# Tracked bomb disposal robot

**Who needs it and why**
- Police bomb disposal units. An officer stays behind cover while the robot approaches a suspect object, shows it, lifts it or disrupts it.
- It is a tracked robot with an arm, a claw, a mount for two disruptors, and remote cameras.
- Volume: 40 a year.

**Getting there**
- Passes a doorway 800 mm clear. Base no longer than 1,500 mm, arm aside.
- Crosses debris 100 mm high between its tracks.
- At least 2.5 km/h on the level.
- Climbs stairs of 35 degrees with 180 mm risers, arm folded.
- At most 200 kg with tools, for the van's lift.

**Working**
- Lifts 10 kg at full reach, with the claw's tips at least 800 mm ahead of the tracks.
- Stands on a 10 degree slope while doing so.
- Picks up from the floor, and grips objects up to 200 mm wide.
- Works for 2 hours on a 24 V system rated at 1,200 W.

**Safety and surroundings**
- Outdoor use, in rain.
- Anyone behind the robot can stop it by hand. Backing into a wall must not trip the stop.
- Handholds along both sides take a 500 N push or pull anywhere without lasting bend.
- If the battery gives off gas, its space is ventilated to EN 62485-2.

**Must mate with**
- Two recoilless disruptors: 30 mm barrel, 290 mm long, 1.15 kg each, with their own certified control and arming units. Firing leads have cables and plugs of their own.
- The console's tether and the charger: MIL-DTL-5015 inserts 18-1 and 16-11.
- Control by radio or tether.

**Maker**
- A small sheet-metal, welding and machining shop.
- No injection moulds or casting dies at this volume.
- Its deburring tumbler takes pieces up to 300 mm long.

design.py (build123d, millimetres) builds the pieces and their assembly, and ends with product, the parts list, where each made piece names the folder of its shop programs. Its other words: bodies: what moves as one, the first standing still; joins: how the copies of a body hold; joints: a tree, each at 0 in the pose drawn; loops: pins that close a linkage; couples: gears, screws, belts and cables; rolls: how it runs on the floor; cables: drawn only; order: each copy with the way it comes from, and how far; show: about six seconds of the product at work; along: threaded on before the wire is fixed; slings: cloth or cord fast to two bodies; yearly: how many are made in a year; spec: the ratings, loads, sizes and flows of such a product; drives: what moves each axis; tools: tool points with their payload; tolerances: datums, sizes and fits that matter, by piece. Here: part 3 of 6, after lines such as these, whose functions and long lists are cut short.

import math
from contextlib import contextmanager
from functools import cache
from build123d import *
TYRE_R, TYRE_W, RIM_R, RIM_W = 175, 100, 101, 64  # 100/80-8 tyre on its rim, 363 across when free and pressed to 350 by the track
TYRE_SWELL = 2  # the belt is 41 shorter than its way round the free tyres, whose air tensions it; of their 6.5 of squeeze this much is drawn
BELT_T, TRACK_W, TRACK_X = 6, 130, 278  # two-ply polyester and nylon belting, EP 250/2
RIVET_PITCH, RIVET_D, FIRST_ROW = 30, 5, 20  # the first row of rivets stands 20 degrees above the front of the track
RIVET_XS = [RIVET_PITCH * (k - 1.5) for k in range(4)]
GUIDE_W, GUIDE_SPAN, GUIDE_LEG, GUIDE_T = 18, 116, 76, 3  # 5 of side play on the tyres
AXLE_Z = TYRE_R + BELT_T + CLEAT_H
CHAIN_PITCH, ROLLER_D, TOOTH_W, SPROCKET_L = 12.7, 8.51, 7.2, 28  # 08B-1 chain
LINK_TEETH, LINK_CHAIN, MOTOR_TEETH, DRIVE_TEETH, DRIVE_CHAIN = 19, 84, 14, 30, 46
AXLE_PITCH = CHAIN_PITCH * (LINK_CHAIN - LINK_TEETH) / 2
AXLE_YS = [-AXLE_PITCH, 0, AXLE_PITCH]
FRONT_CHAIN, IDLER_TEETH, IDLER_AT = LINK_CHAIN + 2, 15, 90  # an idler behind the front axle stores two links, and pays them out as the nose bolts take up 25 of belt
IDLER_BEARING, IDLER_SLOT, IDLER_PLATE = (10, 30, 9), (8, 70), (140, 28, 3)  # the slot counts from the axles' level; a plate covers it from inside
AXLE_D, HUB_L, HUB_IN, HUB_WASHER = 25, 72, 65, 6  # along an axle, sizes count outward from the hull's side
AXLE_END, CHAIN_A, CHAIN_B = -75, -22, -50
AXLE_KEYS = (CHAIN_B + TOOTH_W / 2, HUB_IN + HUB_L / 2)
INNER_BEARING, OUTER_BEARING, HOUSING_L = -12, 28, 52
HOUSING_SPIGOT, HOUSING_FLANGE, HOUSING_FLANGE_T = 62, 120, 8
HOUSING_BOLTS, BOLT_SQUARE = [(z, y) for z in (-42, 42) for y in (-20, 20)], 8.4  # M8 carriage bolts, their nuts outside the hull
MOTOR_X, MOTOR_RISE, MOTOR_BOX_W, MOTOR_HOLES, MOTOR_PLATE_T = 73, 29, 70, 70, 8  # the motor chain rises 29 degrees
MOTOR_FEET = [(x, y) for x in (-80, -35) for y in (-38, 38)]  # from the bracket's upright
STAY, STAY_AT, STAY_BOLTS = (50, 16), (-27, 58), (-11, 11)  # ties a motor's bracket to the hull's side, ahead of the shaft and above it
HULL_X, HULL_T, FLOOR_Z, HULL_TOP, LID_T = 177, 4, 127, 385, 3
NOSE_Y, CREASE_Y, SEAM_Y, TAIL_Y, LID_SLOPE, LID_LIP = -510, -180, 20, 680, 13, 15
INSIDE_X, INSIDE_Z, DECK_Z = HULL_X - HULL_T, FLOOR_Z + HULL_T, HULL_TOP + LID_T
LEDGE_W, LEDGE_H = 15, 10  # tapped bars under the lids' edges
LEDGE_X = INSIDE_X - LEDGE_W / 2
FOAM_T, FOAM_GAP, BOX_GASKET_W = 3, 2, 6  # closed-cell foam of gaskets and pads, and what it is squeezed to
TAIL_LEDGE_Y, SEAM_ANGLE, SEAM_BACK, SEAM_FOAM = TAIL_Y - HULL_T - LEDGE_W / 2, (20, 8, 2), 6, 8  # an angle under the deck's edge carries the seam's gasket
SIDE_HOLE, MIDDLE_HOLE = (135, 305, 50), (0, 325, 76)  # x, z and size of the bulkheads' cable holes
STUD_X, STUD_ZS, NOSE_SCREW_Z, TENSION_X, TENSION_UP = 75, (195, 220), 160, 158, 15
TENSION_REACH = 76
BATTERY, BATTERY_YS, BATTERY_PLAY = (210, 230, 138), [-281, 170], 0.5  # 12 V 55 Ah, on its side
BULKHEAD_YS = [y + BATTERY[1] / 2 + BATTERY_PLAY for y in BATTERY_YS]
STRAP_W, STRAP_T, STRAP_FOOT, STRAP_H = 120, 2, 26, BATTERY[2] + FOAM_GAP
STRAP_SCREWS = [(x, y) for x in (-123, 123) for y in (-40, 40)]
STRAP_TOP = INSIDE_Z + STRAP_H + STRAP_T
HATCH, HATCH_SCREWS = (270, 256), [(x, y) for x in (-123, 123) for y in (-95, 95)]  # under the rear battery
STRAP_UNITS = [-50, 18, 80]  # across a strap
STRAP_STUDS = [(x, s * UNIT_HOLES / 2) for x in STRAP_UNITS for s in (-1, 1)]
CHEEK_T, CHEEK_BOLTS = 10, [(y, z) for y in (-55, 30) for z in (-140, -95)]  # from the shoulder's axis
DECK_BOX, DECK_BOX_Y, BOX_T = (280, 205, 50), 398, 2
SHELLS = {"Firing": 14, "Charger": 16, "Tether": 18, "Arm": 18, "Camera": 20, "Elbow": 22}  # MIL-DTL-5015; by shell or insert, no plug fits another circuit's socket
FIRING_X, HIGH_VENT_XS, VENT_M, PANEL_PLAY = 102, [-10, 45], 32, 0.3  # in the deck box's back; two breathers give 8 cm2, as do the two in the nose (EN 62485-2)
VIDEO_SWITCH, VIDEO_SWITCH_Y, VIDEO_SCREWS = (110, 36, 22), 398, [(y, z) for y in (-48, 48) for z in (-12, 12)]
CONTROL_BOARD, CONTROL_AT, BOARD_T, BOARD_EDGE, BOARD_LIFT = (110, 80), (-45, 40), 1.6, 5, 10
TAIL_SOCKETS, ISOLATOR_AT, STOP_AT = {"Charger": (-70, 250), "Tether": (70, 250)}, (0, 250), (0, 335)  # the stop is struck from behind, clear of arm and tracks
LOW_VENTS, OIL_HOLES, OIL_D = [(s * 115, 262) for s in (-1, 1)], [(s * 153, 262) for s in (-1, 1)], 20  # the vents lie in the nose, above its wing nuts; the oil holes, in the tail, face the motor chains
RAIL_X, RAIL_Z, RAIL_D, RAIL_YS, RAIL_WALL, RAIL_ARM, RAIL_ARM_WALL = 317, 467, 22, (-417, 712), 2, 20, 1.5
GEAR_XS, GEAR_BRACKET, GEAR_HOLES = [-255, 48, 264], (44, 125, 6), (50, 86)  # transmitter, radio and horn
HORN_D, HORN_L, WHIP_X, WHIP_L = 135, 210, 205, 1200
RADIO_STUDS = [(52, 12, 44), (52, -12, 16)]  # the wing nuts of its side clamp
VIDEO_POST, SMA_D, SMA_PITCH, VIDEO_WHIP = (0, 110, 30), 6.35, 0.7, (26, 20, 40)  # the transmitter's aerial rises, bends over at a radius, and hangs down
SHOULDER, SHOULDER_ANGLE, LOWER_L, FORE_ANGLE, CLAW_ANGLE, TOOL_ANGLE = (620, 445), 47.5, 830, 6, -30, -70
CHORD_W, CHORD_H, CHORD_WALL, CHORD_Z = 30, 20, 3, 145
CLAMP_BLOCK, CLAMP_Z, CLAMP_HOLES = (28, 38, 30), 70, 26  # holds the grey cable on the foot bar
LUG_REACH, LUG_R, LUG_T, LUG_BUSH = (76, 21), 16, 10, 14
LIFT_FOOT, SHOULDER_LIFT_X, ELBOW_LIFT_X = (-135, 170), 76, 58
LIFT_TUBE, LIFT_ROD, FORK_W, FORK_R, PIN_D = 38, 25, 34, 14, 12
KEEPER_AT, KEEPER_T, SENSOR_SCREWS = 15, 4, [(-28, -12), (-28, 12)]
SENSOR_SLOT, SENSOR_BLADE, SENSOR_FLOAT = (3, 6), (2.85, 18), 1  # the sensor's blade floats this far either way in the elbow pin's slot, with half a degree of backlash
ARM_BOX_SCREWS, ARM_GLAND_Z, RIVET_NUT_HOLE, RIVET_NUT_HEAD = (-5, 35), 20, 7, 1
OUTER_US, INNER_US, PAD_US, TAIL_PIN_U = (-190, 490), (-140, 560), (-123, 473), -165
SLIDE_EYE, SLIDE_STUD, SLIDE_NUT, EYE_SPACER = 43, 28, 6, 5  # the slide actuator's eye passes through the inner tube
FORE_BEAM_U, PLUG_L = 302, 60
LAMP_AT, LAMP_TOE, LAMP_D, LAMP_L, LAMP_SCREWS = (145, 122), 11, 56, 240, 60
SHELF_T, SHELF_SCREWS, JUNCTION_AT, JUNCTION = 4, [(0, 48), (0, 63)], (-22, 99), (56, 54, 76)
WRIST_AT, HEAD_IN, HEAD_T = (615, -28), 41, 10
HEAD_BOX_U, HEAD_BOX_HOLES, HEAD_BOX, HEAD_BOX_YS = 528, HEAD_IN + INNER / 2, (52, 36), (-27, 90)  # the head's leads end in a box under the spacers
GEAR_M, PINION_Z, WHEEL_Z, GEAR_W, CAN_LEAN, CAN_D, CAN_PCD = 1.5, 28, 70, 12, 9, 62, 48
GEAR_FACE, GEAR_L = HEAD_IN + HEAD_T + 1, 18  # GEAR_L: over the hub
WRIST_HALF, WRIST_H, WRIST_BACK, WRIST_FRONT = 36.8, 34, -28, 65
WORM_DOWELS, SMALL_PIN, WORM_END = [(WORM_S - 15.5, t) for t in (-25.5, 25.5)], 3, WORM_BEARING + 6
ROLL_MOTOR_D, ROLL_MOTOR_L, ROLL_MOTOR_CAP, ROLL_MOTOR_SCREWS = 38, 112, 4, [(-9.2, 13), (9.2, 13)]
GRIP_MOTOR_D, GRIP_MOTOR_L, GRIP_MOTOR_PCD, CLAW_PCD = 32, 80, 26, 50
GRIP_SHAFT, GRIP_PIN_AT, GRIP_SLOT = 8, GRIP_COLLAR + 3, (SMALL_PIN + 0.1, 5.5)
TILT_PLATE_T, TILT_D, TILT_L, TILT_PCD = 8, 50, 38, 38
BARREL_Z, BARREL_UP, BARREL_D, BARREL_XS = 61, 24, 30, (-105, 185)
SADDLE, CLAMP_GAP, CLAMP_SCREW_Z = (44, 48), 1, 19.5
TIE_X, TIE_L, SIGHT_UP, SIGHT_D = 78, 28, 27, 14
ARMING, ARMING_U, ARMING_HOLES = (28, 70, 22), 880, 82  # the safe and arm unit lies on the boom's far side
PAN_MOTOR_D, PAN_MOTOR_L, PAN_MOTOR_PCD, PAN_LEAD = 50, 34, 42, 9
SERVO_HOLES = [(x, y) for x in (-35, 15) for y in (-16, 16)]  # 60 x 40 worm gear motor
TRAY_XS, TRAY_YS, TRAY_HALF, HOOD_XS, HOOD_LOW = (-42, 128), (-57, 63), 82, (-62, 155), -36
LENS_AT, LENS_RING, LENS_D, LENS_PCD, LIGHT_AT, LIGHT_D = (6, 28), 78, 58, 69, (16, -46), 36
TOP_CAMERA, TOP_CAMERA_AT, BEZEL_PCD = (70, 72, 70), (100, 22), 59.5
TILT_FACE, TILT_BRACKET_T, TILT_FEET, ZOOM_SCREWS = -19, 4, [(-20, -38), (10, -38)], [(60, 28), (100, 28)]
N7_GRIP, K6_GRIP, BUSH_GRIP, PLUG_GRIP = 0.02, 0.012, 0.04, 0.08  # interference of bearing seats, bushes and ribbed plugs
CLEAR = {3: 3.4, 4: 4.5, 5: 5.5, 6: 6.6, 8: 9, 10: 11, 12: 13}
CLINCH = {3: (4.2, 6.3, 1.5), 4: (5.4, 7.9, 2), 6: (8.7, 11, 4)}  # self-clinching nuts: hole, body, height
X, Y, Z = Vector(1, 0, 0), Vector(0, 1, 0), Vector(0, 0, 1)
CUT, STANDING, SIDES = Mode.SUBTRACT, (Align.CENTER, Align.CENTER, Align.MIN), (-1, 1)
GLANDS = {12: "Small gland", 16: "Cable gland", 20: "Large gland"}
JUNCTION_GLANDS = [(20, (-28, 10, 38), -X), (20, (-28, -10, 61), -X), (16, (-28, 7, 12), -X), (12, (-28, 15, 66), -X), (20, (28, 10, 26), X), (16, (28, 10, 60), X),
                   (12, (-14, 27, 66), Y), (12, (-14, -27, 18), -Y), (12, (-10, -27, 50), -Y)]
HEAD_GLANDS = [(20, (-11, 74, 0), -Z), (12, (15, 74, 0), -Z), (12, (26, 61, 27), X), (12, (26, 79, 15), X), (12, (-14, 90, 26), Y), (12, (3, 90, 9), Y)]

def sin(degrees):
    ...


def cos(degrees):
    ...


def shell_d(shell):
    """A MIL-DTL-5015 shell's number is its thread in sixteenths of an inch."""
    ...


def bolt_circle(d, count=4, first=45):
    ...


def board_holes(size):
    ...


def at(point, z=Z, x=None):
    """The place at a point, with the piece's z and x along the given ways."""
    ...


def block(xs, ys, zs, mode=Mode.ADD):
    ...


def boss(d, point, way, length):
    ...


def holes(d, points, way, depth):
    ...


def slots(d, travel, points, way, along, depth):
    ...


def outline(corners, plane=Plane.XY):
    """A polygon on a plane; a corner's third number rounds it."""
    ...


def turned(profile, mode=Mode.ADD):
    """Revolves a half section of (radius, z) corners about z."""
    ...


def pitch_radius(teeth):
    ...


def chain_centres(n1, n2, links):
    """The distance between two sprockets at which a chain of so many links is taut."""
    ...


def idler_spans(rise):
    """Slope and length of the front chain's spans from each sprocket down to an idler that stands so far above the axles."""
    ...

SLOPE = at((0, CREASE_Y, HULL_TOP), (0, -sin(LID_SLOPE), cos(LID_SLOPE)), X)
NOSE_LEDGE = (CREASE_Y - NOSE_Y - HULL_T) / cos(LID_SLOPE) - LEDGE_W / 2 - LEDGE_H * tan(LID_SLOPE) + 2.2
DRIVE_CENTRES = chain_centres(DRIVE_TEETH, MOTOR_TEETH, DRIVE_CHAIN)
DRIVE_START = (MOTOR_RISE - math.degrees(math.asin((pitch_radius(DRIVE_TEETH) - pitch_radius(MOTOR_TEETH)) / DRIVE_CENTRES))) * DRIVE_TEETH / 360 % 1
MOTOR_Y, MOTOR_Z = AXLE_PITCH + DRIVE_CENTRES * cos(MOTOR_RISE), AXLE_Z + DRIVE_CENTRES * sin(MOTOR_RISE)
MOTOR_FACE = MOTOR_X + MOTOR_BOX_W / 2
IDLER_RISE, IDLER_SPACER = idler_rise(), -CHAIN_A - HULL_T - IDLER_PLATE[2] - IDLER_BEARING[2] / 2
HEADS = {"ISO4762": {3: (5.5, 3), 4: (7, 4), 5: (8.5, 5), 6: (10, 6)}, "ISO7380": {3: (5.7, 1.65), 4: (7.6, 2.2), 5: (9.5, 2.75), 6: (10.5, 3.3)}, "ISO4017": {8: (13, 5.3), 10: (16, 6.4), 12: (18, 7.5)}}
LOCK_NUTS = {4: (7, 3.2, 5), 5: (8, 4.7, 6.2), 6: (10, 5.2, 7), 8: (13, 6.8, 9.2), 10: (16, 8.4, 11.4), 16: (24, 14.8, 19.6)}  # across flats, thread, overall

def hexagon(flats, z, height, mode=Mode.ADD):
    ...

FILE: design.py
@cache
def make_screw(kind, m, length):
    d, h = HEADS[kind][m] if kind in HEADS else (m, 0)
    with BuildPart() as screw:
        boss(m, (0, 0, 0), -Z, length)
        if kind == "ISO4017":
            hexagon(d, 0, h)
        elif kind == "ISO4762":
            boss(d, (0, 0, 0), Z, h)
        elif kind == "ISO7380":
            turned([(0, 0), (d / 2, 0), (d / 2, 0.2 * h), (0.38 * d, 0.7 * h), (0.22 * d, h), (0, h)])
        elif kind == "ISO10642":
            turned([(0, 0), (1.12 * m, 0), (m / 2, -0.62 * m), (0, -0.62 * m)])
        if kind != "ISO4017":
            hexagon(m * (0.8 if kind == "ISO4762" else 0.5), h, -0.4 * m, CUT)
    return screw.part


def make_carriage_bolt():
    with BuildPart() as bolt:
        turned([(0, 4.5), (4, 3.9), (7.5, 2.5), (10, 0.8), (10, 0), (4, 0), (4, -30), (0, -30)])
        block((-4, 4), (-4, 4), (-5, 0))
    return bolt.part


@cache
def make_lock_nut(m):
    flats, thread, high = LOCK_NUTS[m]
    with BuildPart() as nut:
        hexagon(flats, 0, thread)
        boss(0.92 * flats, (0, 0, 0), Z, high)
        holes(m, [(0, 0)], Z, high)
    return nut.part


@cache
def make_panel_nut(m, flats, high):
    with BuildPart() as nut:
        hexagon(flats, 0, high)
        holes(m, [(0, 0)], Z, high)
    return nut.part


@cache
def make_ring(bore, outside, high):
    """Washers, wrapped bushes, seals, bearing rings and standoffs."""
    with BuildPart() as ring:
        boss(outside, (0, 0, 0), Z, high)
        holes(bore, [(0, 0)], Z, high)
    return ring.part


def make_inner_ring(bore, outside, wide):
    return make_ring(bore, bore + 0.32 * (outside - bore), wide)


def make_outer_ring(bore, outside, wide):
    race, shield = bore / 2 + 0.16 * (outside - bore) + 0.03, outside / 2 - 0.16 * (outside - bore)
    with BuildPart() as ring:
        turned([(race, 0.3), (shield, 0.3), (shield, 0), (outside / 2, 0), (outside / 2, wide), (shield, wide), (shield, wide - 0.3), (race, wide - 0.3)])
    return ring.part


@cache
def make_flanged_bush(bore, outside, long, flange, thick):
    r = (outside + BUSH_GRIP) / 2
    with BuildPart() as bush:
        turned([(bore / 2, thick - long), (r - 0.5, thick - long), (r, thick - long + 0.5), (r, 0), (flange / 2, 0), (flange / 2, thick), (bore / 2, thick)])
    return bush.part


@cache
def make_clip(groove, outside, thick, mouth):
    with BuildPart() as clip:
        add(make_ring(groove, outside, thick))
        block((0, outside), (-mouth / 2, mouth / 2), (0, thick), CUT)
    return clip.part


@cache
def make_key(wide, high, long, square=False):
    """DIN 6885 A, or AB with one square end; it stands on the keyway's floor, long along x."""
    with BuildPart() as key:
        with BuildSketch():
            SlotOverall(long, wide)
            if square:
                Rectangle(long / 2, wide, align=(Align.MIN, Align.CENTER))
        extrude(amount=high)
    return key.part


def make_wing_nut():
    with BuildPart() as nut:
        turned([(0, 0), (6, 0), (4.8, 7.8), (0, 7.8)])
        extrude(outline([(-4, 2), (5.5, 2.8), (15, 12), (15, 13.8), (10.2, 15.6), (4, 7.8), (-4, 7.8), (-10.2, 15.6), (-15, 13.8), (-15, 12), (-5.5, 2.8)], Plane.XZ), amount=1.2, both=True)
        holes(6, [(0, 0)], Z, 16)
    return nut.part


def make_clinch_nut(m):
    shank, body, high = CLINCH[m]
    with BuildPart() as nut:
        turned([(m / 2, -0.9), (shank / 2, -0.9), (shank / 2, 0), (body / 2, 0), (body / 2, high), (m / 2, high)])
    return nut.part


def make_rivet_nut():
    """M5, as set: its neck has folded to a collar behind the tube's wall."""
    r, back = RIVET_NUT_HOLE / 2, -CHORD_WALL
    with BuildPart() as nut:
        turned([(2.8, RIVET_NUT_HEAD), (5, RIVET_NUT_HEAD), (5, 0), (r, 0), (r, back), (4.7, back), (4.7, back - 1.3), (3.45, back - 1.3), (3.45, -9.8), (2.5, -9.8), (2.5, -4.3), (2.8, -4.3)])
    return nut.part


def make_dowel(d, long):
    r, lead = d / 2, d / 10
    with BuildPart() as pin:
        turned([(0, 0), (r - lead, 0), (r, lead), (r, long - lead), (r - lead, long), (0, long)])
    return pin.part


def make_stud():
    with BuildPart() as stud:
        boss(4, (0, 0, 0), Z, 12)
    return stud.part


def make_rivet():
    grip = BELT_T + GUIDE_T
    with BuildPart() as rivet:
        turned([(1.2, 1.8), (4.5, 1.5), (8, 0.5), (8, 0), (RIVET_D / 2, 0), (RIVET_D / 2, -grip), (4, -grip), (3.4, -grip - 1), (1.2, -grip - 1)])
    return rivet.part


@cache
def make_grommet(hole, bore, wall):
    """The panel's outer face lies on z = 0."""
    lip = hole / 2 + min(2, hole / 12)
    with BuildPart() as grommet:
        turned([(bore / 2, 2), (hole / 2, 2), (lip, 0), (hole / 2, 0), (hole / 2, -wall), (lip, -wall), (hole / 2, -wall - 2), (bore / 2, -wall - 2)])
    return grommet.part


@cache
def make_square_plug(size, wall):
    with BuildPart() as plug:
        with BuildSketch():
            RectangleRounded(size, size, 3)
        extrude(amount=3)
        with BuildSketch():
            RectangleRounded(size - 2 * wall + PLUG_GRIP, size - 2 * wall + PLUG_GRIP, 1.2)
            RectangleRounded(size - 2 * wall - 4, size - 2 * wall - 4, 1, mode=CUT)
        extrude(amount=-8)
    return plug.part


def make_round_plug():
    ribs = (RAIL_D + PLUG_GRIP) / 2 - RAIL_WALL
    with BuildPart() as plug:
        turned([(0, 4), (RAIL_D / 2 - 2, 4), (RAIL_D / 2, 2.5), (RAIL_D / 2, 0), (ribs, 0), (ribs, -10), (RAIL_D / 2 - 4, -10), (RAIL_D / 2 - 4, 0), (0, 0)])
    return plug.part

def make_cable_tie():
    """Round a chord of the lower arm and the cable on its -z side."""
    h, w = CHORD_H / 2, CHORD_W / 2
    with BuildPart() as tie:
        for t, mode in ((1.2, Mode.ADD), (0, CUT)):
            extrude(outline([(h + t, w + t), (-h - t, w + t), (-h - t, -w - 1), (-6 - t, -w - 12 - t, 5 + t), (6 + t, -w - 12 - t, 5 + t), (h + t, -w - 1)], Plane.YZ), amount=2.4, both=True, mode=mode)
        block((-3.8, 3.8), (h + 1, h + 6), (-4, 4))
    return tie.part


def make_tie_mount():
    """A stuck-on foot, with a tie round a cable that runs along y."""
    with BuildPart() as mount:
        block((-9.5, 9.5), (-9.5, 9.5), (0, 3))
        boss(14.4, (0, -2.4, 9), Y, 4.8)
        holes(12, [(0, -2.4, 9.1)], Y, 4.8)
    return mount.part


def make_round_tie(bore):
    with BuildPart() as tie:
        add(make_ring(bore, bore + 2.4, 4.8))
        block((bore / 2 + 0.6, bore / 2 + 6), (-4, 4), (0, 4.8))
    return tie.part


def make_cable_clamp():
    """Stands on z = 0, round a cable that runs along y."""
    h, l, w = CLAMP_BLOCK
    with BuildPart() as clamp:
        with BuildSketch():
            RectangleRounded(l, w, 2)
        extrude(amount=h)
        holes(11, [(0, -w / 2, h / 2)], Y, w)
        holes(CLEAR[5], [(s * CLAMP_HOLES / 2, 0) for s in SIDES], Z, h)
    return clamp.part


def make_oil_plug():
    r = OIL_D / 2
    with BuildPart() as plug:
        turned([(0, 2), (r, 2), (r + 2, 0), (r, 0), (r, -HULL_T), (r + 1.5, -HULL_T), (r, -HULL_T - 2), (r - 3, -HULL_T - 2), (r - 3, 0), (0, 0)])
    return plug.part


def make_breather():
    """Its hood opens toward -x, which is set downward; a flame-arresting gauze lies in its bore."""
    r = VENT_M / 2
    with BuildPart() as breather:
        turned([(r - 3, -10), (r, -10), (r, 0), (r + 4, 0), (r + 4, 22, 3), (0, 22), (0, 20), (r - 3, 20)])
        block((-r - 4, 0), (3.5 - r, r - 3.5), (3, 20), CUT)
    return breather.part


def make_small_gland():
    with BuildPart() as gland:
        turned([(0, -8), (6, -8), (6, 5.5), (8.4, 5.5), (8.4, 16), (6, 22), (0, 22)])
        hexagon(15, 0, 3.5)
        holes(6.5, [(0, 0, -8)], Z, 30)
    return gland.part


def make_gland():
    with BuildPart() as gland:
        turned([(0, -8), (8, -8), (8, 0), (7.6, 0), (7.6, 5.5), (10.6, 5.5), (10.6, 19), (7.6, 25), (0, 25)])
        hexagon(19, 0, 3.5)
        holes(10, [(0, 0, -8)], Z, 33)
    return gland.part


def make_large_gland():
    with BuildPart() as gland:
        turned([(0, -8), (10, -8), (10, 8.5), (12.5, 8.5), (12.5, 21), (9, 27), (0, 27)])
        hexagon(25, 0, 6.5)
        holes(13, [(0, 0, -8)], Z, 35)
    return gland.part


# ======== Bought drive parts
def make_tyre():
    w, bead, crown = TYRE_W / 2, RIM_W / 2, TYRE_R + TYRE_SWELL
    skin = [(RIM_R, -bead), (RIM_R + 11, -bead), (RIM_R + 20, -w, 14), (crown, -w, 22), (crown, w, 22), (RIM_R + 20, w, 14), (RIM_R + 11, bead), (RIM_R, bead)]
    air = [(RIM_R, bead - 10), (RIM_R + 16, bead - 10), (RIM_R + 26, w - 8, 8), (TYRE_R - 12, w - 8, 14), (TYRE_R - 12, 8 - w, 14), (RIM_R + 26, 8 - w, 8), (RIM_R + 16, 10 - bead), (RIM_R, 10 - bead)]
    with BuildPart() as tyre:
        turned(skin + air)
        for z in RIVET_XS[1:3]:  # tread grooves
            turned([(TYRE_R - 5, z - 5), (crown + 1, z - 5), (crown + 1, z + 5), (TYRE_R - 5, z + 5)], CUT)
    return tyre.part


def make_rim():
    h, bead, lip = HUB_L / 2, RIM_W / 2, RIM_R + 10
    with BuildPart() as rim:
        turned([(AXLE_D / 2, -h), (20, -h), (20, 20), (50, 20), (72, 10), (RIM_R - 2, 10), (RIM_R - 2, -bead - 2), (lip, -bead - 2), (lip, -bead), (RIM_R, -bead), (RIM_R, bead), (lip, bead), (lip, bead + 3),
                (RIM_R - 2, bead + 3), (RIM_R - 6, 12), (72.5, 12), (50.5, 22), (20, 22), (20, h), (AXLE_D / 2, h)])
        block((0, 15.8), (-4, 4), (-h, h), CUT)
    return rim.part


def sprocket_teeth(teeth):
    """08B-1, with a gap on +x."""
    r = pitch_radius(teeth)
    with BuildSketch() as disc:
        Circle(r + 2.5)
        with PolarLocations(r, teeth):
            Circle(ROLLER_D / 2 + 0.03, mode=CUT)
        with PolarLocations(r + 3.2, teeth):
            Circle(ROLLER_D / 2 + 1.1, mode=CUT)
    return disc.sketch


@cache
def make_sprocket(teeth, bore, hub, key, key_top):
    """The keyway lies on +x."""
    with BuildPart() as sprocket:
        extrude(sprocket_teeth(teeth), amount=TOOTH_W / 2, both=True)
        boss(hub, (0, 0, 0), Z, SPROCKET_L - TOOTH_W / 2)
        holes(bore, [(0, 0, -TOOTH_W / 2)], Z, SPROCKET_L)
        block((0, key_top), (-key / 2, key / 2), (-TOOTH_W / 2, SPROCKET_L), CUT)
        holes(6, [(0, 0, SPROCKET_L / 2)], X, hub / 2)
    return sprocket.part


def make_idler():
    """The toothed rim, with the outer ring of its bearing."""
    _, outside, wide = IDLER_BEARING
    with BuildPart() as idler:
        extrude(sprocket_teeth(IDLER_TEETH), amount=TOOTH_W / 2, both=True)
        holes(outside, [(0, 0, -wide / 2)], Z, wide)
        with Locations((0, 0, -wide / 2)):
            add(make_outer_ring(*IDLER_BEARING))
    return idler.part


def chain_pins(n1, n2, links, start):
    """Each pin's place, clockwise from the top of the first sprocket; the second lies on +x."""
    r1, r2, c = pitch_radius(n1), pitch_radius(n2), chain_centres(n1, n2, links)
    a = math.degrees(math.asin((r1 - r2) / c))
    run, wrap = c * cos(a) / CHAIN_PITCH, n2 * (0.5 - a / 180)
    pins = []
    for s in [k + start for k in range(links)]:
        if s < run:
            pins.append(Vector(r1 * sin(a), r1 * cos(a)) + Vector(cos(a), -sin(a)) * s * CHAIN_PITCH)
        elif s < run + wrap:
            pins.append(Vector(c, 0) + Vector(0, r2).rotate(Axis.Z, -a - (s - run) * 360 / n2))
        elif s < 2 * run + wrap:
            pins.append(Vector(c + r2 * sin(a), -r2 * cos(a)) - Vector(cos(a), sin(a)) * (s - run - wrap) * CHAIN_PITCH)
        else:
            pins.append(Vector(0, -r1).rotate(Axis.Z, a - (s - 2 * run - wrap) * 360 / n1))
    return pins


@cache
def make_chain(n1, n2, links, start):
    r1, r2, c = pitch_radius(n1), pitch_radius(n2), chain_centres(n1, n2, links)
    a = math.degrees(math.asin((r1 - r2) / c))
    with BuildPart() as chain:
        with BuildSketch(Plane.XY.offset(3.9), Plane.XY.offset(-7.3)):
            for more, mode in ((5.9, Mode.ADD), (-5.9, CUT)):
                with BuildLine():
                    p, q = Vector(sin(a), cos(a)) * (r1 + more), Vector(c, 0) + Vector(sin(a), cos(a)) * (r2 + more)
                    Line(p, q)
                    ThreePointArc(q, (c + r2 + more, 0), (q.X, -q.Y))
                    Line((q.X, -q.Y), (p.X, -p.Y))
                    ThreePointArc((p.X, -p.Y), (-r1 - more, 0), p)
                make_face(mode=mode)
        extrude(amount=3.4)
        with Locations(*chain_pins(n1, n2, links, start)):
            Cylinder(ROLLER_D / 2, 8)
    return chain.part


def front_chain_arcs(more=0):
    """The front chain's pitch line, or a line so far outside it, round front sprocket, idler and middle sprocket."""
    (a, _), (b, _), r = *idler_spans(IDLER_RISE), pitch_radius(LINK_TEETH) + more
    return [CenterArc((0, 0), r, 270, -180 - a), CenterArc((IDLER_AT, IDLER_RISE), pitch_radius(IDLER_TEETH) - more, 270 - a, a + b), CenterArc((AXLE_PITCH, 0), r, 90 + b, -180 - b)]


def front_chain_line(more=0):
    arcs = front_chain_arcs(more)
    return [edge for arc, after in zip(arcs, arcs[1:] + arcs[:1]) for edge in (arc, Line(arc @ 1, after @ 0))]


def front_chain_pins():
    pins, s = [], LINK_TEETH / 2 % 1
    for edge, teeth in zip(front_chain_line(), (LINK_TEETH, 0, IDLER_TEETH, 0, LINK_TEETH, 0)):
        links = edge.length / (2 * math.pi * pitch_radius(teeth) / teeth if teeth else CHAIN_PITCH)
        pins += [edge @ ((s + k) / links) for k in range(math.ceil(links - s))]
        s = (s - links) % 1
    return pins


def make_front_chain():
    band, pins = Face(Wire(front_chain_line(5.9))) - Face(Wire(front_chain_line(-5.9))), front_chain_pins()
    with BuildPart() as chain:
        for z in (3.9, -7.3):
            extrude(band.moved(Pos(0, 0, z)), amount=3.4, dir=Z)
        with Locations(*pins):
            Cylinder(ROLLER_D / 2, 8)
    return chain.part


def make_drive_motor():
    """Worm gear motor with brake; the output's axis is z, and the shaft goes in from either side."""
    half = MOTOR_BOX_W / 2
    with BuildPart() as motor:
        extrude(outline([(-54, -48, 10), (50, -48, 10), (50, 88, 20), (-54, 88, 4)]), amount=half, both=True)
        boss(95, (-54, 45, 0), -X, 142)
        boss(80, (-196, 45, 0), -X, 44)
        holes(20.1, [(0, 0, -half)], Z, 2 * half)
        for s in SIDES:
            holes(8, [(a * MOTOR_HOLES / 2, b * MOTOR_HOLES / 2, s * half) for a in SIDES for b in SIDES], -s * Z, 16)
    return motor.part


DRIVE_SEAT = HULL_X + CHAIN_A - MOTOR_X + TOOTH_W / 2 - SPROCKET_L / 2  # the middle of the motor sprocket's bore


def make_drive_shaft():
    with BuildPart() as shaft:
        boss(20, (0, 0, -MOTOR_BOX_W / 2), Z, MOTOR_BOX_W / 2 + DRIVE_SEAT + SPROCKET_L / 2)
        slots(6, 25 - 6, [(10, 0, DRIVE_SEAT)], -X, Z, 3.5)
    return shaft.part


def fork(z, way, long):
    """A clevis round a pin along y at z, its root lying long toward way."""
    with BuildPart() as clevis:
        boss(2 * FORK_R, (0, -FORK_W / 2, z), Y, FORK_W)
        block((-FORK_R, FORK_R), (-FORK_W / 2, FORK_W / 2), (z, z + way * long))
        block((-FORK_R, FORK_R), (-LUG_T / 2 - 0.3, LUG_T / 2 + 0.3), (z - way * FORK_R, z + way * (long - 6)), CUT)
        holes(PIN_D, [(0, -FORK_W / 2, z)], Y, FORK_W)
    return clevis.part


@cache
def make_lift_housing(shut):
    """Screw actuator: the origin is its foot pin, the rod runs out along z."""
    mouth = shut - 52
    with BuildPart() as housing:
        add(fork(0, 1, 35))
        extrude(outline([(-42, 35, 6), (42, 35, 6), (42, 105, 12), (-42, 105, 12)], Plane.XZ), amount=25, both=True)
        turned([(0, 105), (LIFT_TUBE / 2 + 3, 105), (LIFT_TUBE / 2, 112), (LIFT_TUBE / 2, mouth - 8), (LIFT_TUBE / 2 + 1, mouth - 8), (LIFT_TUBE / 2 + 1, mouth), (0, mouth)])
        holes(LIFT_ROD + 0.2, [(0, 0, 38)], Z, mouth)
    return housing.part


def make_lift_motor():
    """The flat motor on the actuator's gearbox."""
    with BuildPart() as motor:
        turned([(0, 0), (54, 0, 1.5), (54, 7, 1.5), (50, 8), (50, 14, 3), (44, 16), (42, 26, 5), (22, 29), (20, 38, 3), (0, 38)])
    return motor.part


@cache
def make_lift_rod(shut):
    """The origin is its eye; it runs back along -z."""
    with BuildPart() as rod:
        add(fork(0, -1, 38))
        turned([(0, -38), (17, -38), (19, -40), (19, -48), (17, -50), (LIFT_ROD / 2, -50), (LIFT_ROD / 2, 40 - shut), (0, 40 - shut)])
    return rod.part


SLIDE_SHUT = INNER_US[1] - PLUG_L - SLIDE_NUT - 3 - TAIL_PIN_U


def make_slide_housing():
    with BuildPart() as housing:
        boss(26, (0, -SLIDE_EYE / 2, 0), Y, SLIDE_EYE)
        block((-13, 13), (-14, 14), (0, 22))
        boss(40, (0, 0, 22), Z, SLIDE_SHUT - 32)
        holes(PIN_D, [(0, -SLIDE_EYE / 2, 0)], Y, SLIDE_EYE)
        holes(20.2, [(0, 0, 185)], Z, SLIDE_SHUT)
    return housing.part


def make_slide_rod():
    with BuildPart() as rod:
        boss(20, (0, 0, 190), Z, SLIDE_SHUT - 190)
        boss(12, (0, 0, SLIDE_SHUT), Z, SLIDE_STUD)
    return rod.part


def make_pitch_motor():
    """Its face lies on z = 0."""
    r = CAN_D / 2
    with BuildPart() as motor:
        turned([(8.1, 3), (11.98, 3), (11.98, 0), (r, 0), (r, -26), (r - 0.8, -26), (r - 0.8, -30), (r, -30), (r, -92, 3), (10, -92), (10, -102), (0, -102), (0, -20), (8.1, -20)])
        holes(4, bolt_circle(CAN_PCD), -Z, 10)
    return motor.part


def make_pitch_shaft():
    seat = GEAR_FACE - HEAD_IN
    with BuildPart() as shaft:
        turned([(0, -19.5), (8, -19.5), (8, seat), (6, seat), (6, seat + GEAR_L), (0, seat + GEAR_L)])
        slots(4, 16 - 4, [(6, 0, seat + GEAR_L / 2)], -X, Z, 2.5)
        holes(5, [(0, 0, seat + GEAR_L)], -Z, 12)
    return shaft.part


@cache
def make_flat_shaft(d, back, out, flat):
    """A gear motor's output, with its flat on +x."""
    with BuildPart() as shaft:
        boss(d, (0, 0, -back), Z, back + out)
        block((flat, d), (-d, d), (out - 15, out), CUT)
    return shaft.part


def make_roll_motor():
    r, pilot, end = ROLL_MOTOR_D / 2, WRIST_HALF - WORM_END, ROLL_MOTOR_CAP - ROLL_MOTOR_L
    with BuildPart() as motor:
        turned([(4.05, pilot - 1), (10.6, pilot - 1), (10.6, pilot), (11.98, pilot), (11.98, 0), (r, 0), (r, -44), (r - 0.6, -45), (r - 0.6, end), (0, end), (0, -15), (4.05, -15)])
        holes(4, [(-x, y) for x, y in ROLL_MOTOR_SCREWS], -Z, 10)
    return motor.part


def make_roll_motor_cap():
    r, end = ROLL_MOTOR_D / 2 - 0.6, -ROLL_MOTOR_L
    with BuildPart() as cap:
        turned([(0, end + ROLL_MOTOR_CAP), (r, end + ROLL_MOTOR_CAP), (r, end, 1), (8, end), (8, end - 6), (0, end - 6)])
        for a, b in bolt_circle(27, 3, 90):  # its screws' heads
            boss(5, (a, b, end), -Z, 2)
    return cap.part


def make_grip_motor():
    r = GRIP_MOTOR_D / 2
    with BuildPart() as motor:
        turned([(4.05, 2), (7.98, 2), (7.98, 0), (r, 0), (r, -GRIP_MOTOR_L), (4, -GRIP_MOTOR_L), (4, 6 - GRIP_MOTOR_L), (0, 6 - GRIP_MOTOR_L), (0, -15), (4.05, -15)])
        holes(3, bolt_circle(GRIP_MOTOR_PCD, 4, 0), -Z, 7)
    return motor.part


def make_grip_shaft():
    pin = GRIP_PIN_AT - GRIP_MOTOR_L
    with BuildPart() as shaft:
        boss(GRIP_SHAFT, (0, 0, -14.5), Z, 14.5 + pin + 4)
        holes(SMALL_PIN, [(-GRIP_SHAFT / 2, 0, pin)], X, GRIP_SHAFT)
    return shaft.part


def make_slip_ring():
    """Its flange lies on z = 0, its capsule toward +z."""
    with BuildPart() as ring:
        turned([(0, -2.5), (21, -2.5), (21, 0), (11.3, 0), (11.3, 22), (4.05, 22), (4.05, 6), (0, 6)])
        holes(CLEAR[3], [(0, s * 17) for s in SIDES], -Z, 2.5)
    return ring.part


def make_slip_rotor():
    with BuildPart() as rotor:
        boss(8, (0, 0, 6.5), Z, -WRIST_BACK - 1)
    return rotor.part


def make_tilt_actuator():
    r = TILT_D / 2
    with BuildPart() as case:
        turned([(6.05, 0), (r, 0), (r, 12), (r - 0.8, 12), (r - 0.8, 15), (r, 15), (r, TILT_L - 8), (r - 1.5, TILT_L - 7), (r - 1.5, TILT_L), (6.05, TILT_L)])
        holes(4, bolt_circle(TILT_PCD), Z, 9)
    return case.part


def make_tilt_shaft():
    half = BARREL_Z + SADDLE[1] / 2
    with BuildPart() as shaft:
        boss(12, (0, 0, -half), Z, 2 * half)
        for s in SIDES:
            block((-6, 6), (-6, -5), (s * (BARREL_Z - 8), s * (BARREL_Z + 8)), CUT)
    return shaft.part


def make_servo():
    """Worm gear motor: its face lies on z = 0, its can toward -x."""
    with BuildPart() as motor:
        extrude(outline([(-40, -20, 3), (20, -20, 3), (20, 20, 3), (-40, 20, 3)]), amount=-33)
        boss(31.5, (-40, 0, -16.5), -X, 58)
        boss(13, (0, 0, 0), Z, 1)
        holes(8.1, [(0, 0, 1)], -Z, 30)
        holes(4, SERVO_HOLES, -Z, 10)
    return motor.part


def make_pan_motor():
    with BuildPart() as motor:
        turned([(4.05, 2), (13.98, 2), (13.98, 0), (PAN_MOTOR_D / 2, 0), (PAN_MOTOR_D / 2, -PAN_MOTOR_L), (0, -PAN_MOTOR_L), (0, -29), (4.05, -29)])
        holes(3, bolt_circle(PAN_MOTOR_PCD), -Z, 10)
    return motor.part


def make_angle_sensor():
    with BuildPart() as sensor:
        extrude(outline([(-34, -18, 3), (18, -18, 17), (18, 18, 17), (-34, 18, 3)]), amount=3)
        turned([(0, 3), (18, 3), (18, 24, 2), (12, 24), (12, 32, 2), (0, 32)])
        holes(6.1, [(0, 0)], Z, 15)
        holes(8.2, [(0, 0, 9.95)], Z, 1.1)  # its bearing keeps the shaft endwise by a collar
        holes(CLEAR[4], SENSOR_SCREWS, Z, 3)
    return sensor.part


def make_sensor_shaft():
    """Ends in a drive blade, which the elbow pin's slot turns but neither pushes nor pulls."""
    xs, ys = [(-size / 2, size / 2) for size in SENSOR_BLADE]
    with BuildPart() as shaft:
        boss(6, (0, 0, 0), Z, 14.5)
        boss(8, (0, 0, 10), Z, 1)
        block(xs, (-2.5, 2.5), (-SENSOR_FLOAT, 0))
        block(xs, ys, (-SENSOR_SLOT[1], -SENSOR_FLOAT))
    return shaft.part


# ======== Bought electrics and tools
def make_battery():
    l, w, h = BATTERY
    with BuildPart() as battery:
        with BuildSketch():
            RectangleRounded(l, w, 4)
        extrude(amount=h)
        for s in SIDES:
            block((l / 2 - 14, l / 2), (s * 76, s * w / 2), (h - 36, h), CUT)
            boss(16, (l / 2 - 14, s * 95, h - 18), X, 6)  # M6 terminals: minus at -y, plus at +y
    return battery.part


@cache
def make_module(w, l, h, fixings):
    """An electric unit with a foot at both ends."""
    with BuildPart() as unit:
        block((-w / 2, w / 2), (-fixings / 2 - 6, fixings / 2 + 6), (0, 3))
        extrude(outline([(-w / 2, -l / 2, 3), (w / 2, -l / 2, 3), (w / 2, l / 2, 3), (-w / 2, l / 2, 3)]), amount=h)
        holes(CLEAR[4], [(0, s * fixings / 2) for s in SIDES], Z, 3)
    return unit.part


def make_socket(shell):
    """MIL-DTL-5015 jam-nut receptacle."""
    r = shell_d(shell) / 2
    with BuildPart() as socket:
        turned([(0, -16), (r, -16), (r, 0), (r + 4, 0), (r + 4, 3), (r, 3), (r, 15), (r - 3, 15), (r - 3, 6), (0, 6)])
    return socket.part


def make_jam_nut(shell):
    return make_panel_nut(shell_d(shell), round(shell_d(shell) + 5), 4)


def make_plug(shell):
    r = shell_d(shell) / 2
    with BuildPart() as plug:
        turned([(0, 15), (r, 15), (r, 4), (r + 3, 4), (r + 3, 22), (r - 1, 23), (r - 1, 44), (r, 45), (r, 54), (r - 5, 62), (0, 62)])
    return plug.part


def make_socket_cap(shell):
    r = shell_d(shell) / 2
    with BuildPart() as cap:
        turned([(0, 15), (r, 15), (r, 4), (r + 3, 4), (r + 3, 17), (r + 2, 18), (0, 18)])
    return cap.part


def make_stop_button():
    with BuildPart() as button:
        turned([(0, -47), (11, -47), (11, 0), (14.75, 0), (14.75, 11), (11, 11), (11, 20), (20, 20), (20, 33), (13, 39, 8), (0, 39)])
    return button.part


def make_pilot_lamp():
    with BuildPart() as lamp:
        turned([(0, -24), (6, -24), (6, 0), (7, 0), (7, 2), (4, 2), (3, 3.5), (0, 3.5)])
    return lamp.part


def make_video_switch():
    with BuildPart() as switch:
        Box(*VIDEO_SWITCH, align=STANDING)
        holes(3, VIDEO_SCREWS, Z, 8)
    return switch.part


def make_isolator():
    with BuildPart() as switch:
        turned([(0, -55), (11, -55), (11, 0), (17, 0), (17, 5), (9, 8), (9, 16), (0, 16)])
        block((-20, 20), (-3, 3), (16, 32))
    return switch.part


def gear_holes():
    holes(5, [(0, y - sum(GEAR_HOLES) / 2) for y in GEAR_HOLES], Z, 10)


def make_horn():
    r = HORN_D / 2
    with BuildPart() as horn:
        with BuildSketch(Plane.XZ):
            with BuildLine():
                Polyline((24, 62), (27, 55), (27, 0), (0, 0), (0, HORN_L - 20), (9, HORN_L - 22), (17, HORN_L - 30), (13, 70), (22, 70))
                ThreePointArc((22, 70), (34, 145), (r - 4, HORN_L))
                Polyline((r - 4, HORN_L), (r, HORN_L), (r, HORN_L - 3))
                ThreePointArc((r, HORN_L - 3), (36, 143), (24, 62))
            make_face()
        revolve(axis=Axis.Z)
        gear_holes()
    return horn.part


def make_radio():
    with BuildPart() as radio:
        extrude(outline([(-45, -38, 4), (45, -38, 4), (45, 112, 4), (-45, 112, 4)]), amount=64)
        block((-45, 45), (44, 45), (63, 64), CUT)
        boss(10, (0, 112, 30), Y, 14)
        extrude(outline([(-38, 4), (0, 4, 3), (0, 30), (26, 30, 3), (26, 58, 3), (-38, 58)], Plane.YZ), amount=RADIO_STUDS[0][0])
        for stud in RADIO_STUDS:
            boss(6, stud, X, 14)
        gear_holes()
    return radio.part


def make_transmitter():
    with BuildPart() as box:
        extrude(outline([(-22, -30, 3), (22, -30, 3), (22, 96, 3), (-22, 96, 3)]), amount=96)
        boss(9, VIDEO_POST, -Y, 14)
        boss(SMA_D, VIDEO_POST, Y, 7)  # SMA socket
        boss(12, (0, -30, 70), -Y, 22)
        gear_holes()
    return box.part


def make_video_aerial():
    """A flexible whip on an SMA plug, bent over toward +x."""
    rise, r, drop = VIDEO_WHIP
    with BuildPart() as aerial:
        with BuildLine(Plane.XZ):
            Line((0, 10), (0, rise))
            ThreePointArc((0, rise), (r, rise + r), (2 * r, rise))
            Line((2 * r, rise), (2 * r, rise - drop))
        with BuildSketch(Plane.XY.offset(10)):
            Circle(2)
        sweep()
        turned([(0, 7), (SMA_D / 2, 7), (SMA_D / 2, 0), (5.5, 0), (5.5, 11), (3, 16), (0, 16)])
    return aerial.part


def make_aerial():
    """A whip on a spring foot and an M8 stud."""
    with BuildPart() as aerial:
        turned([(0, -RAIL_ARM - 11), (4, -RAIL_ARM - 11), (4, 0), (9, 0), (9, 30), (7.5, 32), (7.5, 70), (1.5, 76), (1.5, WHIP_L - 8), (3, WHIP_L - 8), (3, WHIP_L), (0, WHIP_L)])
    return aerial.part


def make_arm_lamp():
    """Tubular camera and lamp along x, on a foot 32 below its axis."""
    r, l = LAMP_D / 2, LAMP_L / 2
    with BuildPart() as lamp:
        revolve(outline([(-l, 0), (-l, r, 14), (l - 26, r), (l - 26, r + 3), (l, r + 3, 2), (l, r - 3), (l - 4, r - 5), (l - 4, 14), (l - 1, 12), (l - 1, 0)]), Axis.X)
        slots(7, 12, [(l - 1, 0, 0)], -X, Y, 2)  # the camera's window
        block((-42, 42), (-10, 10), (-32, 0))
        holes(5, [(s * LAMP_SCREWS / 2, 0, -32) for s in SIDES], Z, 10)
    return lamp.part


def make_junction_box():
    l, w, h = JUNCTION
    with BuildPart() as box:
        with BuildSketch():
            RectangleRounded(l, w, 4)
        extrude(amount=h)
        holes(4, [(-16, s * 16) for s in SIDES], Z, 8)
        for m, spot, way in JUNCTION_GLANDS:
            holes(m, [spot], -way, 9)
    return box.part


def make_head_junction_box():
    """One screw goes through its foot, the other down a well outside the sealed room."""
    (w, h), (far, near) = HEAD_BOX, HEAD_BOX_YS
    with BuildPart() as box:
        block((-w / 2, w / 2), (-HEAD_BOX_HOLES / 2 - 6, 0), (0, 3))
        extrude(outline([(-w / 2, far, 3), (w / 2, far, 3), (w / 2, near, 3), (-w / 2, near, 3)]), amount=h)
        holes(9, [(0, HEAD_BOX_HOLES / 2, 3)], Z, h)
        holes(CLEAR[4], [(0, s * HEAD_BOX_HOLES / 2) for s in SIDES], Z, 3)
        for m, spot, way in HEAD_GLANDS:
            holes(m, [spot], -way, 9)
    return box.part


def make_arming_unit():
    """A certified unit, with its leads sealed in at both ends and its key on top."""
    with BuildPart() as unit:
        add(make_module(*ARMING, ARMING_HOLES))
        boss(16, (0, 0, ARMING[2]), Z, 3)
        block((-9, 9), (-1, 1), (ARMING[2] + 3, ARMING[2] + 16))
    return unit.part


def make_disruptor():
    (back, front), r = BARREL_XS, BARREL_D / 2
    with BuildPart() as tool:
        turned([(0, back), (17, back), (22, back + 4), (22, back + 50, 2), (r, back + 52), (r, front - 36), (r + 1.5, front - 35), (r + 1.5, front - 16), (r - 2, front), (9, front), (9, front - 8), (0, front - 8)])
        with Locations((0, 0, back)), PolarLocations(22, 6, 30):  # spanner flats
            Box(4, 24, 52, align=STANDING, mode=CUT)
    return tool.part


def make_laser_sight():
    r = SIGHT_D / 2
    with BuildPart() as sight:
        turned([(0, -34), (r + 1, -34, 2), (r + 1, -22), (r - 1, -22), (r - 1, -19), (r + 1, -19), (r + 1, -TIE_L / 2), (r, -TIE_L / 2), (r, 16), (r - 1, 16), (r - 1, 17), (r, 17), (r, 22), (0, 22)])
    return sight.part


def make_aiming_camera():
    with BuildPart() as camera:
        block((-TIE_L / 2, TIE_L / 2), (0, 26), (-15, 15))
        boss(16, (TIE_L / 2, 13, 0), X, 10)
        boss(8, (0, 26, 0), Y, 4)
        holes(4, [(0, 0, s * 9) for s in SIDES], Y, 8)
    return camera.part


def make_zoom_camera():
    """The origin is the tilt axis."""
    (y, z), low = LENS_AT, TRAY_YS[0] + BOX_T
    with BuildPart() as camera:
        block((32, 112), (y - 30, y + 28), (z - 25, z + 25))
        block((50, 110), (low, y), (z - 9, z + 9))
        boss(48, (112, y, z), X, 12)
        holes(36, [(124, y, z)], -X, 3)
        holes(4, [(x, low, t) for x, t in ZOOM_SCREWS], Y, 8)
    return camera.part


def make_glass():
    with BuildPart() as glass:
        boss(LENS_D + 2, (0, 0, 0), Z, 3)
    return glass.part


def make_head_light():
    with BuildPart() as light:
        turned([(0, -24), (16, -24), (16, 0), (LIGHT_D / 2, 0), (LIGHT_D / 2, 2), (LIGHT_D / 2 - 2, 3), (0, 3)])
    return light.part


def make_top_camera():
    l, h, w = TOP_CAMERA
    with BuildPart() as camera:
        extrude(outline([(-w / 2, 0, 2), (w / 2, 0, 2), (w / 2, h, 2), (-w / 2, h, 2)], Plane.ZY), amount=l / 2, both=True)
        boss(34, (l / 2, h / 2, 0), X, 4)
        holes(4, [(s * 20, 0, 0) for s in SIDES], Y, 8)
    return camera.part


def make_top_bezel():
    r = TOP_CAMERA[2] / 2 - 1
    with BuildPart() as bezel:
        turned([(r - 9, 0), (r, 0), (r, 5), (r - 1.5, 6.5), (r - 7, 6.5), (r - 9, 4)])
        for a, b in bolt_circle(BEZEL_PCD, 3, 90):  # its screws' heads
            boss(4.5, (a, b, 6.5), Z, 1.3)
    return bezel.part


# ======== The build: every copy, the body that carries it, its joins, and the order in which it goes in
PLACES, BODIES, JOINS, BENCHES = {}, {"frame": []}, [], [[]]
SCREW_NAMES = {"ISO4762": "Cap screw", "ISO7380": "Button screw", "ISO10642": "Countersunk screw", "ISO4017": "Bolt", "ISO4026": "Set screw"}
CAP, BUTTON, FLUSH, BOLT, GRUB = SCREW_NAMES
SCREWS, WORLD, FLIP = {}, Location(), Rot(180, 0, 0)
SIDE_NAMES, AXLE_NAMES = {-1: "right", 1: "left"}, ("front", "middle", "rear")


def listed(vector):
    return [round(v, 5) + 0 for v in Vector(vector)]


def way_of(frame, way=Z):
    return (frame * Pos(way)).position - frame.position


def spots(frame, points, way=Z, z=0):
    """Places on a frame, at these points and this height, all facing one way."""
    return [frame * at(Vector(p) + Z * z, way) for p in points]


def copy_of(name, body, place):
    PLACES.setdefault(name, []).append(place)
    BODIES.setdefault(body, []).append(f"{name}-{len(PLACES[name])}")
    return BODIES[body][-1]


def put(copies, way, travel=None):
    """One step; way is a direction, a path of several moves, or how the copy is made in place."""
    how = {"in_place": way} if isinstance(way, str) else {"path": [listed(move) for move in way]} if isinstance(way, list) else {"from": listed(way), "travel": travel}
    BENCHES[-1].append({"put": copies, **how})


@contextmanager
def bench(name, way, travel=None):
    """What is fitted meanwhile is built aside, and goes in as one."""
    BENCHES.append([])
    yield
    steps = BENCHES.pop()
    BENCHES[-1].append({"group": name, "steps": steps})
    put(["@" + name], way, travel)


def fit(name, body, places, way=Z, travel=60, out=(), **joins):
    """Copies of a piece, each put in from its own way, by the moves out if it is shut in; weld=, press= and so on name what it is joined to."""
    places = places if isinstance(places, list) else [places]
    copies, steps = [copy_of(name, body, place) for place in places], {}
    for copy, place in zip(copies, places):
        key = way if isinstance(way, str) else tuple(tuple(listed(way_of(place, move))) for move in (way if isinstance(way, list) else [way]))
        steps.setdefault(key, []).append(copy)
        JOINS.extend([copy, other, kind] for kind, others in joins.items() for other in ([others] if isinstance(others, str) else others))
    for key, together in steps.items():
        put(together, key if isinstance(way, str) else list(key) if isinstance(way, list) else [Vector(key[0]) * travel, *out] if out else key[0], travel)
    return copies if len(copies) > 1 else copies[0]


def fit_unit(parts, way=Z, travel=60):
    """The parts of one bought unit, as (name, body, place); the way is the first one's."""
    copies, first = [copy_of(*part) for part in parts], parts[0][2]
    put(copies, [way_of(first, move) for move in way] if isinstance(way, list) else way_of(first, way), travel)
    return copies


def bearing(size, housing, shaft, place, way, travel, outer="press"):
    """A ball bearing, pressed onto its shaft, and pressed or bonded into its housing; each is (body, copy)."""
    rings = fit_unit([(f"Bearing {size} outer ring", housing[0], place), (f"Bearing {size} inner ring", shaft[0], place)], way, travel)
    JOINS.extend([[rings[0], housing[1], outer], [rings[1], shaft[1], "press"]])


def screws(kind, m, length, body, places, travel=None, out=()):
    name = f"{SCREW_NAMES[kind]} M{m}x{length}"
    SCREWS[name] = f"{kind} M{m}x{length}"
    return fit(name, body, places, Z, travel or length + 8, out)


def through_bolts(kind, m, length, body, places, grip, bolts_out=(), nuts_out=()):
    """Bolts with a lock nut at the far side of what they clamp."""
    screws(kind, m, length, body, places, out=bolts_out)
    fit(f"Lock nut M{m}", body, [place * Pos(0, 0, -grip) * FLIP for place in places], Z, length - grip + 4, nuts_out)


def panel_mount(name, body, places, m, wall, travel):
    fit(name, body, places, Z, travel)
    fit(f"Panel nut M{m}", body, [place * Pos(0, 0, -wall) * FLIP for place in places], Z, travel)


def socket(name, place, wall):
    fit(f"{name} socket", "frame", place, Z, 25)
    fit(f"Jam nut {SHELLS[name]}", "frame", place * Pos(0, 0, -wall) * FLIP, Z, 25)


def glands(body, box, entries):
    for m, spot, way in entries:
        fit(GLANDS[m], body, box * at(spot, way), Z, 20)


def clevis(body, place, name="Clevis pin", grip=FORK_W, out=()):
    """A pin through a fork whose middle is the place, and its clip."""
    fit(name, body, place * Pos(0, 0, grip / 2), Z, grip + 14, out)
    fit("Pin clip", body, place * Pos(0, 0, -grip / 2 - 1.33), -X, 22)


def board(name, body, place, size, sheet):
    """A circuit board on four clinched standoffs; the place lies on the sheet's far face."""
    fit("Board standoff", body, spots(place, board_holes(size)), -Z, 20, press=sheet)
    fit(name, body, place * Pos(0, 0, BOARD_LIFT))
    screws(BUTTON, 3, 8, body, spots(place, board_holes(size), Z, BOARD_LIFT + BOARD_T))


def on_tail(spot):
    return at((spot[0], TAIL_Y, spot[1]), Y, Z)

def build_hull():
    tub = fit("Hull tub", "frame", WORLD)
    walls = fit("Bulkhead", "frame", [at((0, y + HULL_T, 0), -Y, X) for y in BULKHEAD_YS], Y, 300, weld=tub)
    fit("Battery stop", "frame", [Pos(0, y, INSIDE_Z) for y in BATTERY_YS], Z, 300, weld=tub)
    fit("Nose plate", "frame", at((0, NOSE_Y + HULL_T, 0), -Y, X), weld=tub)
    tail = fit("Tail plate", "frame", at((0, TAIL_Y, 0), -Y, X), -Z, weld=tub)
    fit("Deck ledge", "frame", [at((s * LEDGE_X, 0, HULL_TOP), Z, Y) for s in SIDES], weld=tub)
    fit("Slope ledge", "frame", [SLOPE * at((s * LEDGE_X, 0, 0), Z, -Y) for s in SIDES], weld=tub)
    fit("Nose ledge", "frame", SLOPE * Pos(0, -NOSE_LEDGE, 0), weld=tub)
    fit("Tail ledge", "frame", Pos(0, TAIL_LEDGE_Y, HULL_TOP), weld=tail)
    fit("Stop guard", "frame", on_tail(STOP_AT), weld=tail)
    fit("Clinch nut M6", "frame", spots(Pos(0, BATTERY_YS[1], INSIDE_Z), HATCH_SCREWS), Z, 300, press=tub)
    for s in SIDES:
        place = at((s * SHOULDER_LIFT_X - LUG_T / 2, *LIFT_FOOT), X, Y)
        lug = fit("Floor lug", "frame", place, Y, 260, weld=[tub, walls[0]])
        fit("Lug bush", "frame", place, Z, 20, press=lug)
    for name, (x, z, _) in (("Side grommet", SIDE_HOLE), ("Middle grommet", MIDDLE_HOLE)):
        fit(name, "frame", spots(WORLD, [(a, y, z) for y in BULKHEAD_YS for a in sorted({-x, x})], -Y), Z, 12, [Z * 200])
    studs = [(s * STUD_X, NOSE_Y, z) for s in SIDES for z in STUD_ZS]
    screws(BUTTON, 6, 20, "frame", spots(Pos(0, HULL_T, 0), studs, Y), 45, [Z * 300])
    fit("Wing nut", "frame", [at(p, -Y, X) for p in studs], Z, 30)
    screws(BUTTON, 6, 8, "frame", spots(WORLD, [(s * STUD_X, NOSE_Y, NOSE_SCREW_Z) for s in SIDES], -Y))
    for name, spot in TAIL_SOCKETS.items():
        socket(name, on_tail(spot), HULL_T)
        fit(f"{name} cap", "frame", on_tail(spot))
    panel_mount("Breather", "frame", [at((x, NOSE_Y, z), -Y, Z) for x, z in LOW_VENTS], VENT_M, HULL_T, 20)
    fit("Oil plug", "frame", [on_tail(spot) for spot in OIL_HOLES], Z, 20)
    panel_mount("Isolator", "frame", [on_tail(ISOLATOR_AT)], 22, HULL_T, 60)
    panel_mount("Stop button", "frame", [on_tail(STOP_AT)], 22, HULL_T, 55)
    for s in SIDES:
        fit("Shoulder cheek", "frame", at((s * (HULL_X + CHEEK_T / 2) - CHEEK_T / 2, *SHOULDER), X, Y), s * Z)
        through_bolts(BOLT, 10, 30, "frame", spots(Pos(s * INSIDE_X, *SHOULDER), [(0, *p) for p in CHEEK_BOLTS], -s * X), HULL_T + CHEEK_T, [-s * X * 30, Z * 200])


def axle_frame(s, k, turned=True):
    """The middle sprockets stand half a tooth on from the others."""
    return at((s * HULL_X, AXLE_YS[k], AXLE_Z), s * X, Z) * Rot(0, 0, 180 / LINK_TEETH if turned and k == 1 else 0)


def wheel_name(s, k):
    return f"{SIDE_NAMES[s]} {AXLE_NAMES[k]} wheel"


def sprocket(name, body, place, key_top, way=Z):
    copy = fit(name, body, place, way, 60)
    screws(GRUB, 6, 10, body, place * at((key_top + 10, 0, SPROCKET_L / 2), X))
    return copy


SPROCKETS, CHAIN_DRIVES = {}, []


def build_axle(s, k):
    wheel, fixed, axle = wheel_name(s, k), axle_frame(s, k, False), axle_frame(s, k)
    with bench(wheel + " axle", s * X, 120):
        housing = fit("Axle housing", "frame", fixed)
        with bench(wheel + " stub", s * X, 140):
            stub = fit("Stub axle", wheel, axle)
            bearing("6205", ("frame", housing), (wheel, stub), fixed * Pos(0, 0, OUTER_BEARING), -Z, 130)
        bearing("6205", ("frame", housing), (wheel, stub), fixed * Pos(0, 0, INNER_BEARING), -Z, 90)
        fit("Axle circlip", wheel, axle * Pos(0, 0, INNER_BEARING - 1.2), -Z, 70, snap=stub)
        fit("Axle seal", "frame", fixed * Pos(0, 0, HOUSING_L - 7), Z, 130, press=housing)
        fit("Axle key", wheel, [axle * at((AXLE_D / 2 - 4, 0, z), X, Z) for z in AXLE_KEYS], Z, 30, press=stub)
    seats = [(a, b, -HULL_T) for a, b in HOUSING_BOLTS]
    if k == 0:
        fit("Tension bracket", "frame", at((s * INSIDE_X, AXLE_YS[0], AXLE_Z), -s * X, -Y), Z, 80)
        seats = [(a, b, z - 3 if way_of(fixed, Vector(a, b)).Y < 0 else z) for a, b, z in seats]
    fit("Carriage bolt", "frame", [fixed * at(seat, -Z, X) for seat in seats], Z, 95, [Z * 300])
    fit("Washer M8", "frame", spots(fixed, HOUSING_BOLTS, Z, HOUSING_FLANGE_T), Z, 180)
    fit("Lock nut M8", "frame", spots(fixed, HOUSING_BOLTS, Z, HOUSING_FLANGE_T + 1.6), Z, 180)
    if k == 0:
        seat = at((s * TENSION_X, NOSE_Y, AXLE_Z + TENSION_UP), -Y)
        fit("Nose washer", "frame", seat)
        through_bolts(BOLT, 8, 40, "frame", [seat * Pos(0, 0, 2)], AXLE_YS[0] - TENSION_REACH + 3 - NOSE_Y + 2, nuts_out=[-s * X * 75, Z * 250])
    for plane in (CHAIN_A, CHAIN_B)[:2 if k else 1]:
        name = "Drive sprocket" if (k, plane) == (2, CHAIN_A) else "Axle sprocket"
        SPROCKETS[wheel, plane] = sprocket(name, wheel, axle * at((0, 0, plane), -Z, X), AXLE_D / 2 + 3)


def build_idler(s, chain):
    """Pushed down its slot until the front chain is taut, and locked by the nut outside the hull."""
    body, centre, wide = SIDE_NAMES[s] + " idler", Vector(IDLER_AT, IDLER_RISE), IDLER_BEARING[2]
    wall = at((s * INSIDE_X, AXLE_YS[0] + IDLER_AT, AXLE_Z + IDLER_RISE), -s * X, Z)
    pin = min(front_chain_pins(), key=lambda p: (p - centre).length)
    with bench(body, [-s * X * 30, Z * 100, -s * X * 10, Z * 200]):
        screws(BOLT, 10, 45, "frame", wall * Pos(0, 0, IDLER_PLATE[2] + IDLER_SPACER + wide))
        idler = fit_unit([("Idler hub", "frame", wall * Pos(0, 0, IDLER_PLATE[2] + IDLER_SPACER)), ("Idler", body, chain * at(centre, Z, pin - centre))], -Z)[1]
        fit("Idler spacer", "frame", wall * Pos(0, 0, IDLER_PLATE[2]), -Z)
        fit("Idler plate", "frame", wall, -Z)
    fit("Idler washer", "frame", wall * Pos(0, 0, -HULL_T) * FLIP)
    fit("Lock nut M10", "frame", wall * Pos(0, 0, -HULL_T - 2.5) * FLIP)
    return body, idler


def build_drive(s):
    """Motor, and the three chains of one side."""
    shaft, plane = SIDE_NAMES[s] + " motor", s * (HULL_X + CHAIN_A)
    chain = at((plane, AXLE_YS[2], AXLE_Z), X, (0, cos(MOTOR_RISE), sin(MOTOR_RISE)))
    centre = Vector(DRIVE_CENTRES, 0)
    pin = min(chain_pins(DRIVE_TEETH, MOTOR_TEETH, DRIVE_CHAIN, DRIVE_START), key=lambda p: (p - centre - Y * pitch_radius(MOTOR_TEETH) - X * 8).length)
    output = at((s * MOTOR_X, MOTOR_Y, MOTOR_Z), s * X, way_of(chain, pin - centre))
    foot = at((s * MOTOR_FACE, MOTOR_Y, INSIDE_Z), Z, s * X)
    stay = at((s * INSIDE_X, MOTOR_Y + STAY_AT[0], MOTOR_Z + STAY_AT[1]), -s * X, Y)
    with bench(shaft, [-s * X * (LEDGE_W + 2), Z * 300]):
        fit("Motor stay", "frame", stay, -Z, weld=fit("Motor bracket", "frame", foot))
        fit_unit([("Drive shaft", shaft, output), ("Drive motor", "frame", at((s * MOTOR_X, MOTOR_Y, MOTOR_Z), X, Y))], -Z, 140)
        screws(BOLT, 8, 20, "frame", spots(foot, [(MOTOR_PLATE_T, a * MOTOR_HOLES / 2, MOTOR_Z - INSIDE_Z + b * MOTOR_HOLES / 2) for a in SIDES for b in SIDES], X))
        fit("Motor key", shaft, output * at((6.5, 0, DRIVE_SEAT), X, Z), Z, 20, press=BODIES[shaft][0])
        SPROCKETS[shaft, CHAIN_A] = sprocket("Motor sprocket", shaft, output * at((0, 0, HULL_X + CHAIN_A - MOTOR_X), -Z, X), 12.5, -Z)
    for seats, length in ((spots(stay, [(x, 0) for x in STAY_BOLTS], -Z, -HULL_T), 20), (spots(foot, MOTOR_FEET, -Z, -HULL_T), 16)):
        fit("Washer M8", "frame", seats)
        screws(BOLT, 8, length, "frame", [seat * Pos(0, 0, 1.6) for seat in seats])
    front = at((plane, AXLE_YS[0], AXLE_Z), X, Y)
    body, idler = build_idler(s, front)
    for name, place, follower, driver, level in (("Motor chain", chain, shaft, wheel_name(s, 2), CHAIN_A),
                                                 ("Axle chain", at((s * (HULL_X + CHAIN_B), AXLE_YS[2], AXLE_Z), -X, -Y), wheel_name(s, 1), wheel_name(s, 2), CHAIN_B),
                                                 ("Front chain", front, wheel_name(s, 0), wheel_name(s, 1), CHAIN_A)):
        CHAIN_DRIVES.append({"follows": follower, "drive": driver, "between": [SPROCKETS[follower, level], SPROCKETS[driver, level]], "belt": fit(name, "frame", place, "wound")})  # closed by its joining link
    CHAIN_DRIVES.append({"follows": body, "drive": wheel_name(s, 1), "between": [idler, SPROCKETS[wheel_name(s, 1), CHAIN_A]], "belt": CHAIN_DRIVES[-1]["belt"], "crossed": True})


def build_strap(y, units):
    floor, studs = Pos(0, y, INSIDE_Z), STRAP_STUDS[:2 * len(units)]
    with bench(f"strap with {units[0].lower()}", Z, 300):
        strap = fit("Battery strap", "frame", floor)
        fit("Clinch nut M6", "frame", spots(floor, STRAP_SCREWS, Z, STRAP_T), press=strap)
        fit("Clinch stud", "frame", spots(floor, studs, Z, STRAP_H), -Z, 20, press=strap)
        fit("Battery pad", "frame", floor * Pos(0, 0, STRAP_H - FOAM_T), -Z, 160, glue=strap)
        for name, x in zip(units, STRAP_UNITS):
            fit(name, "frame", Pos(x, y, STRAP_TOP))
        fit("Lock nut M4", "frame", spots(Pos(0, y, STRAP_TOP + 3), studs))
    screws(BUTTON, 6, 12, "frame", spots(floor, STRAP_SCREWS, -Z, -HULL_T))
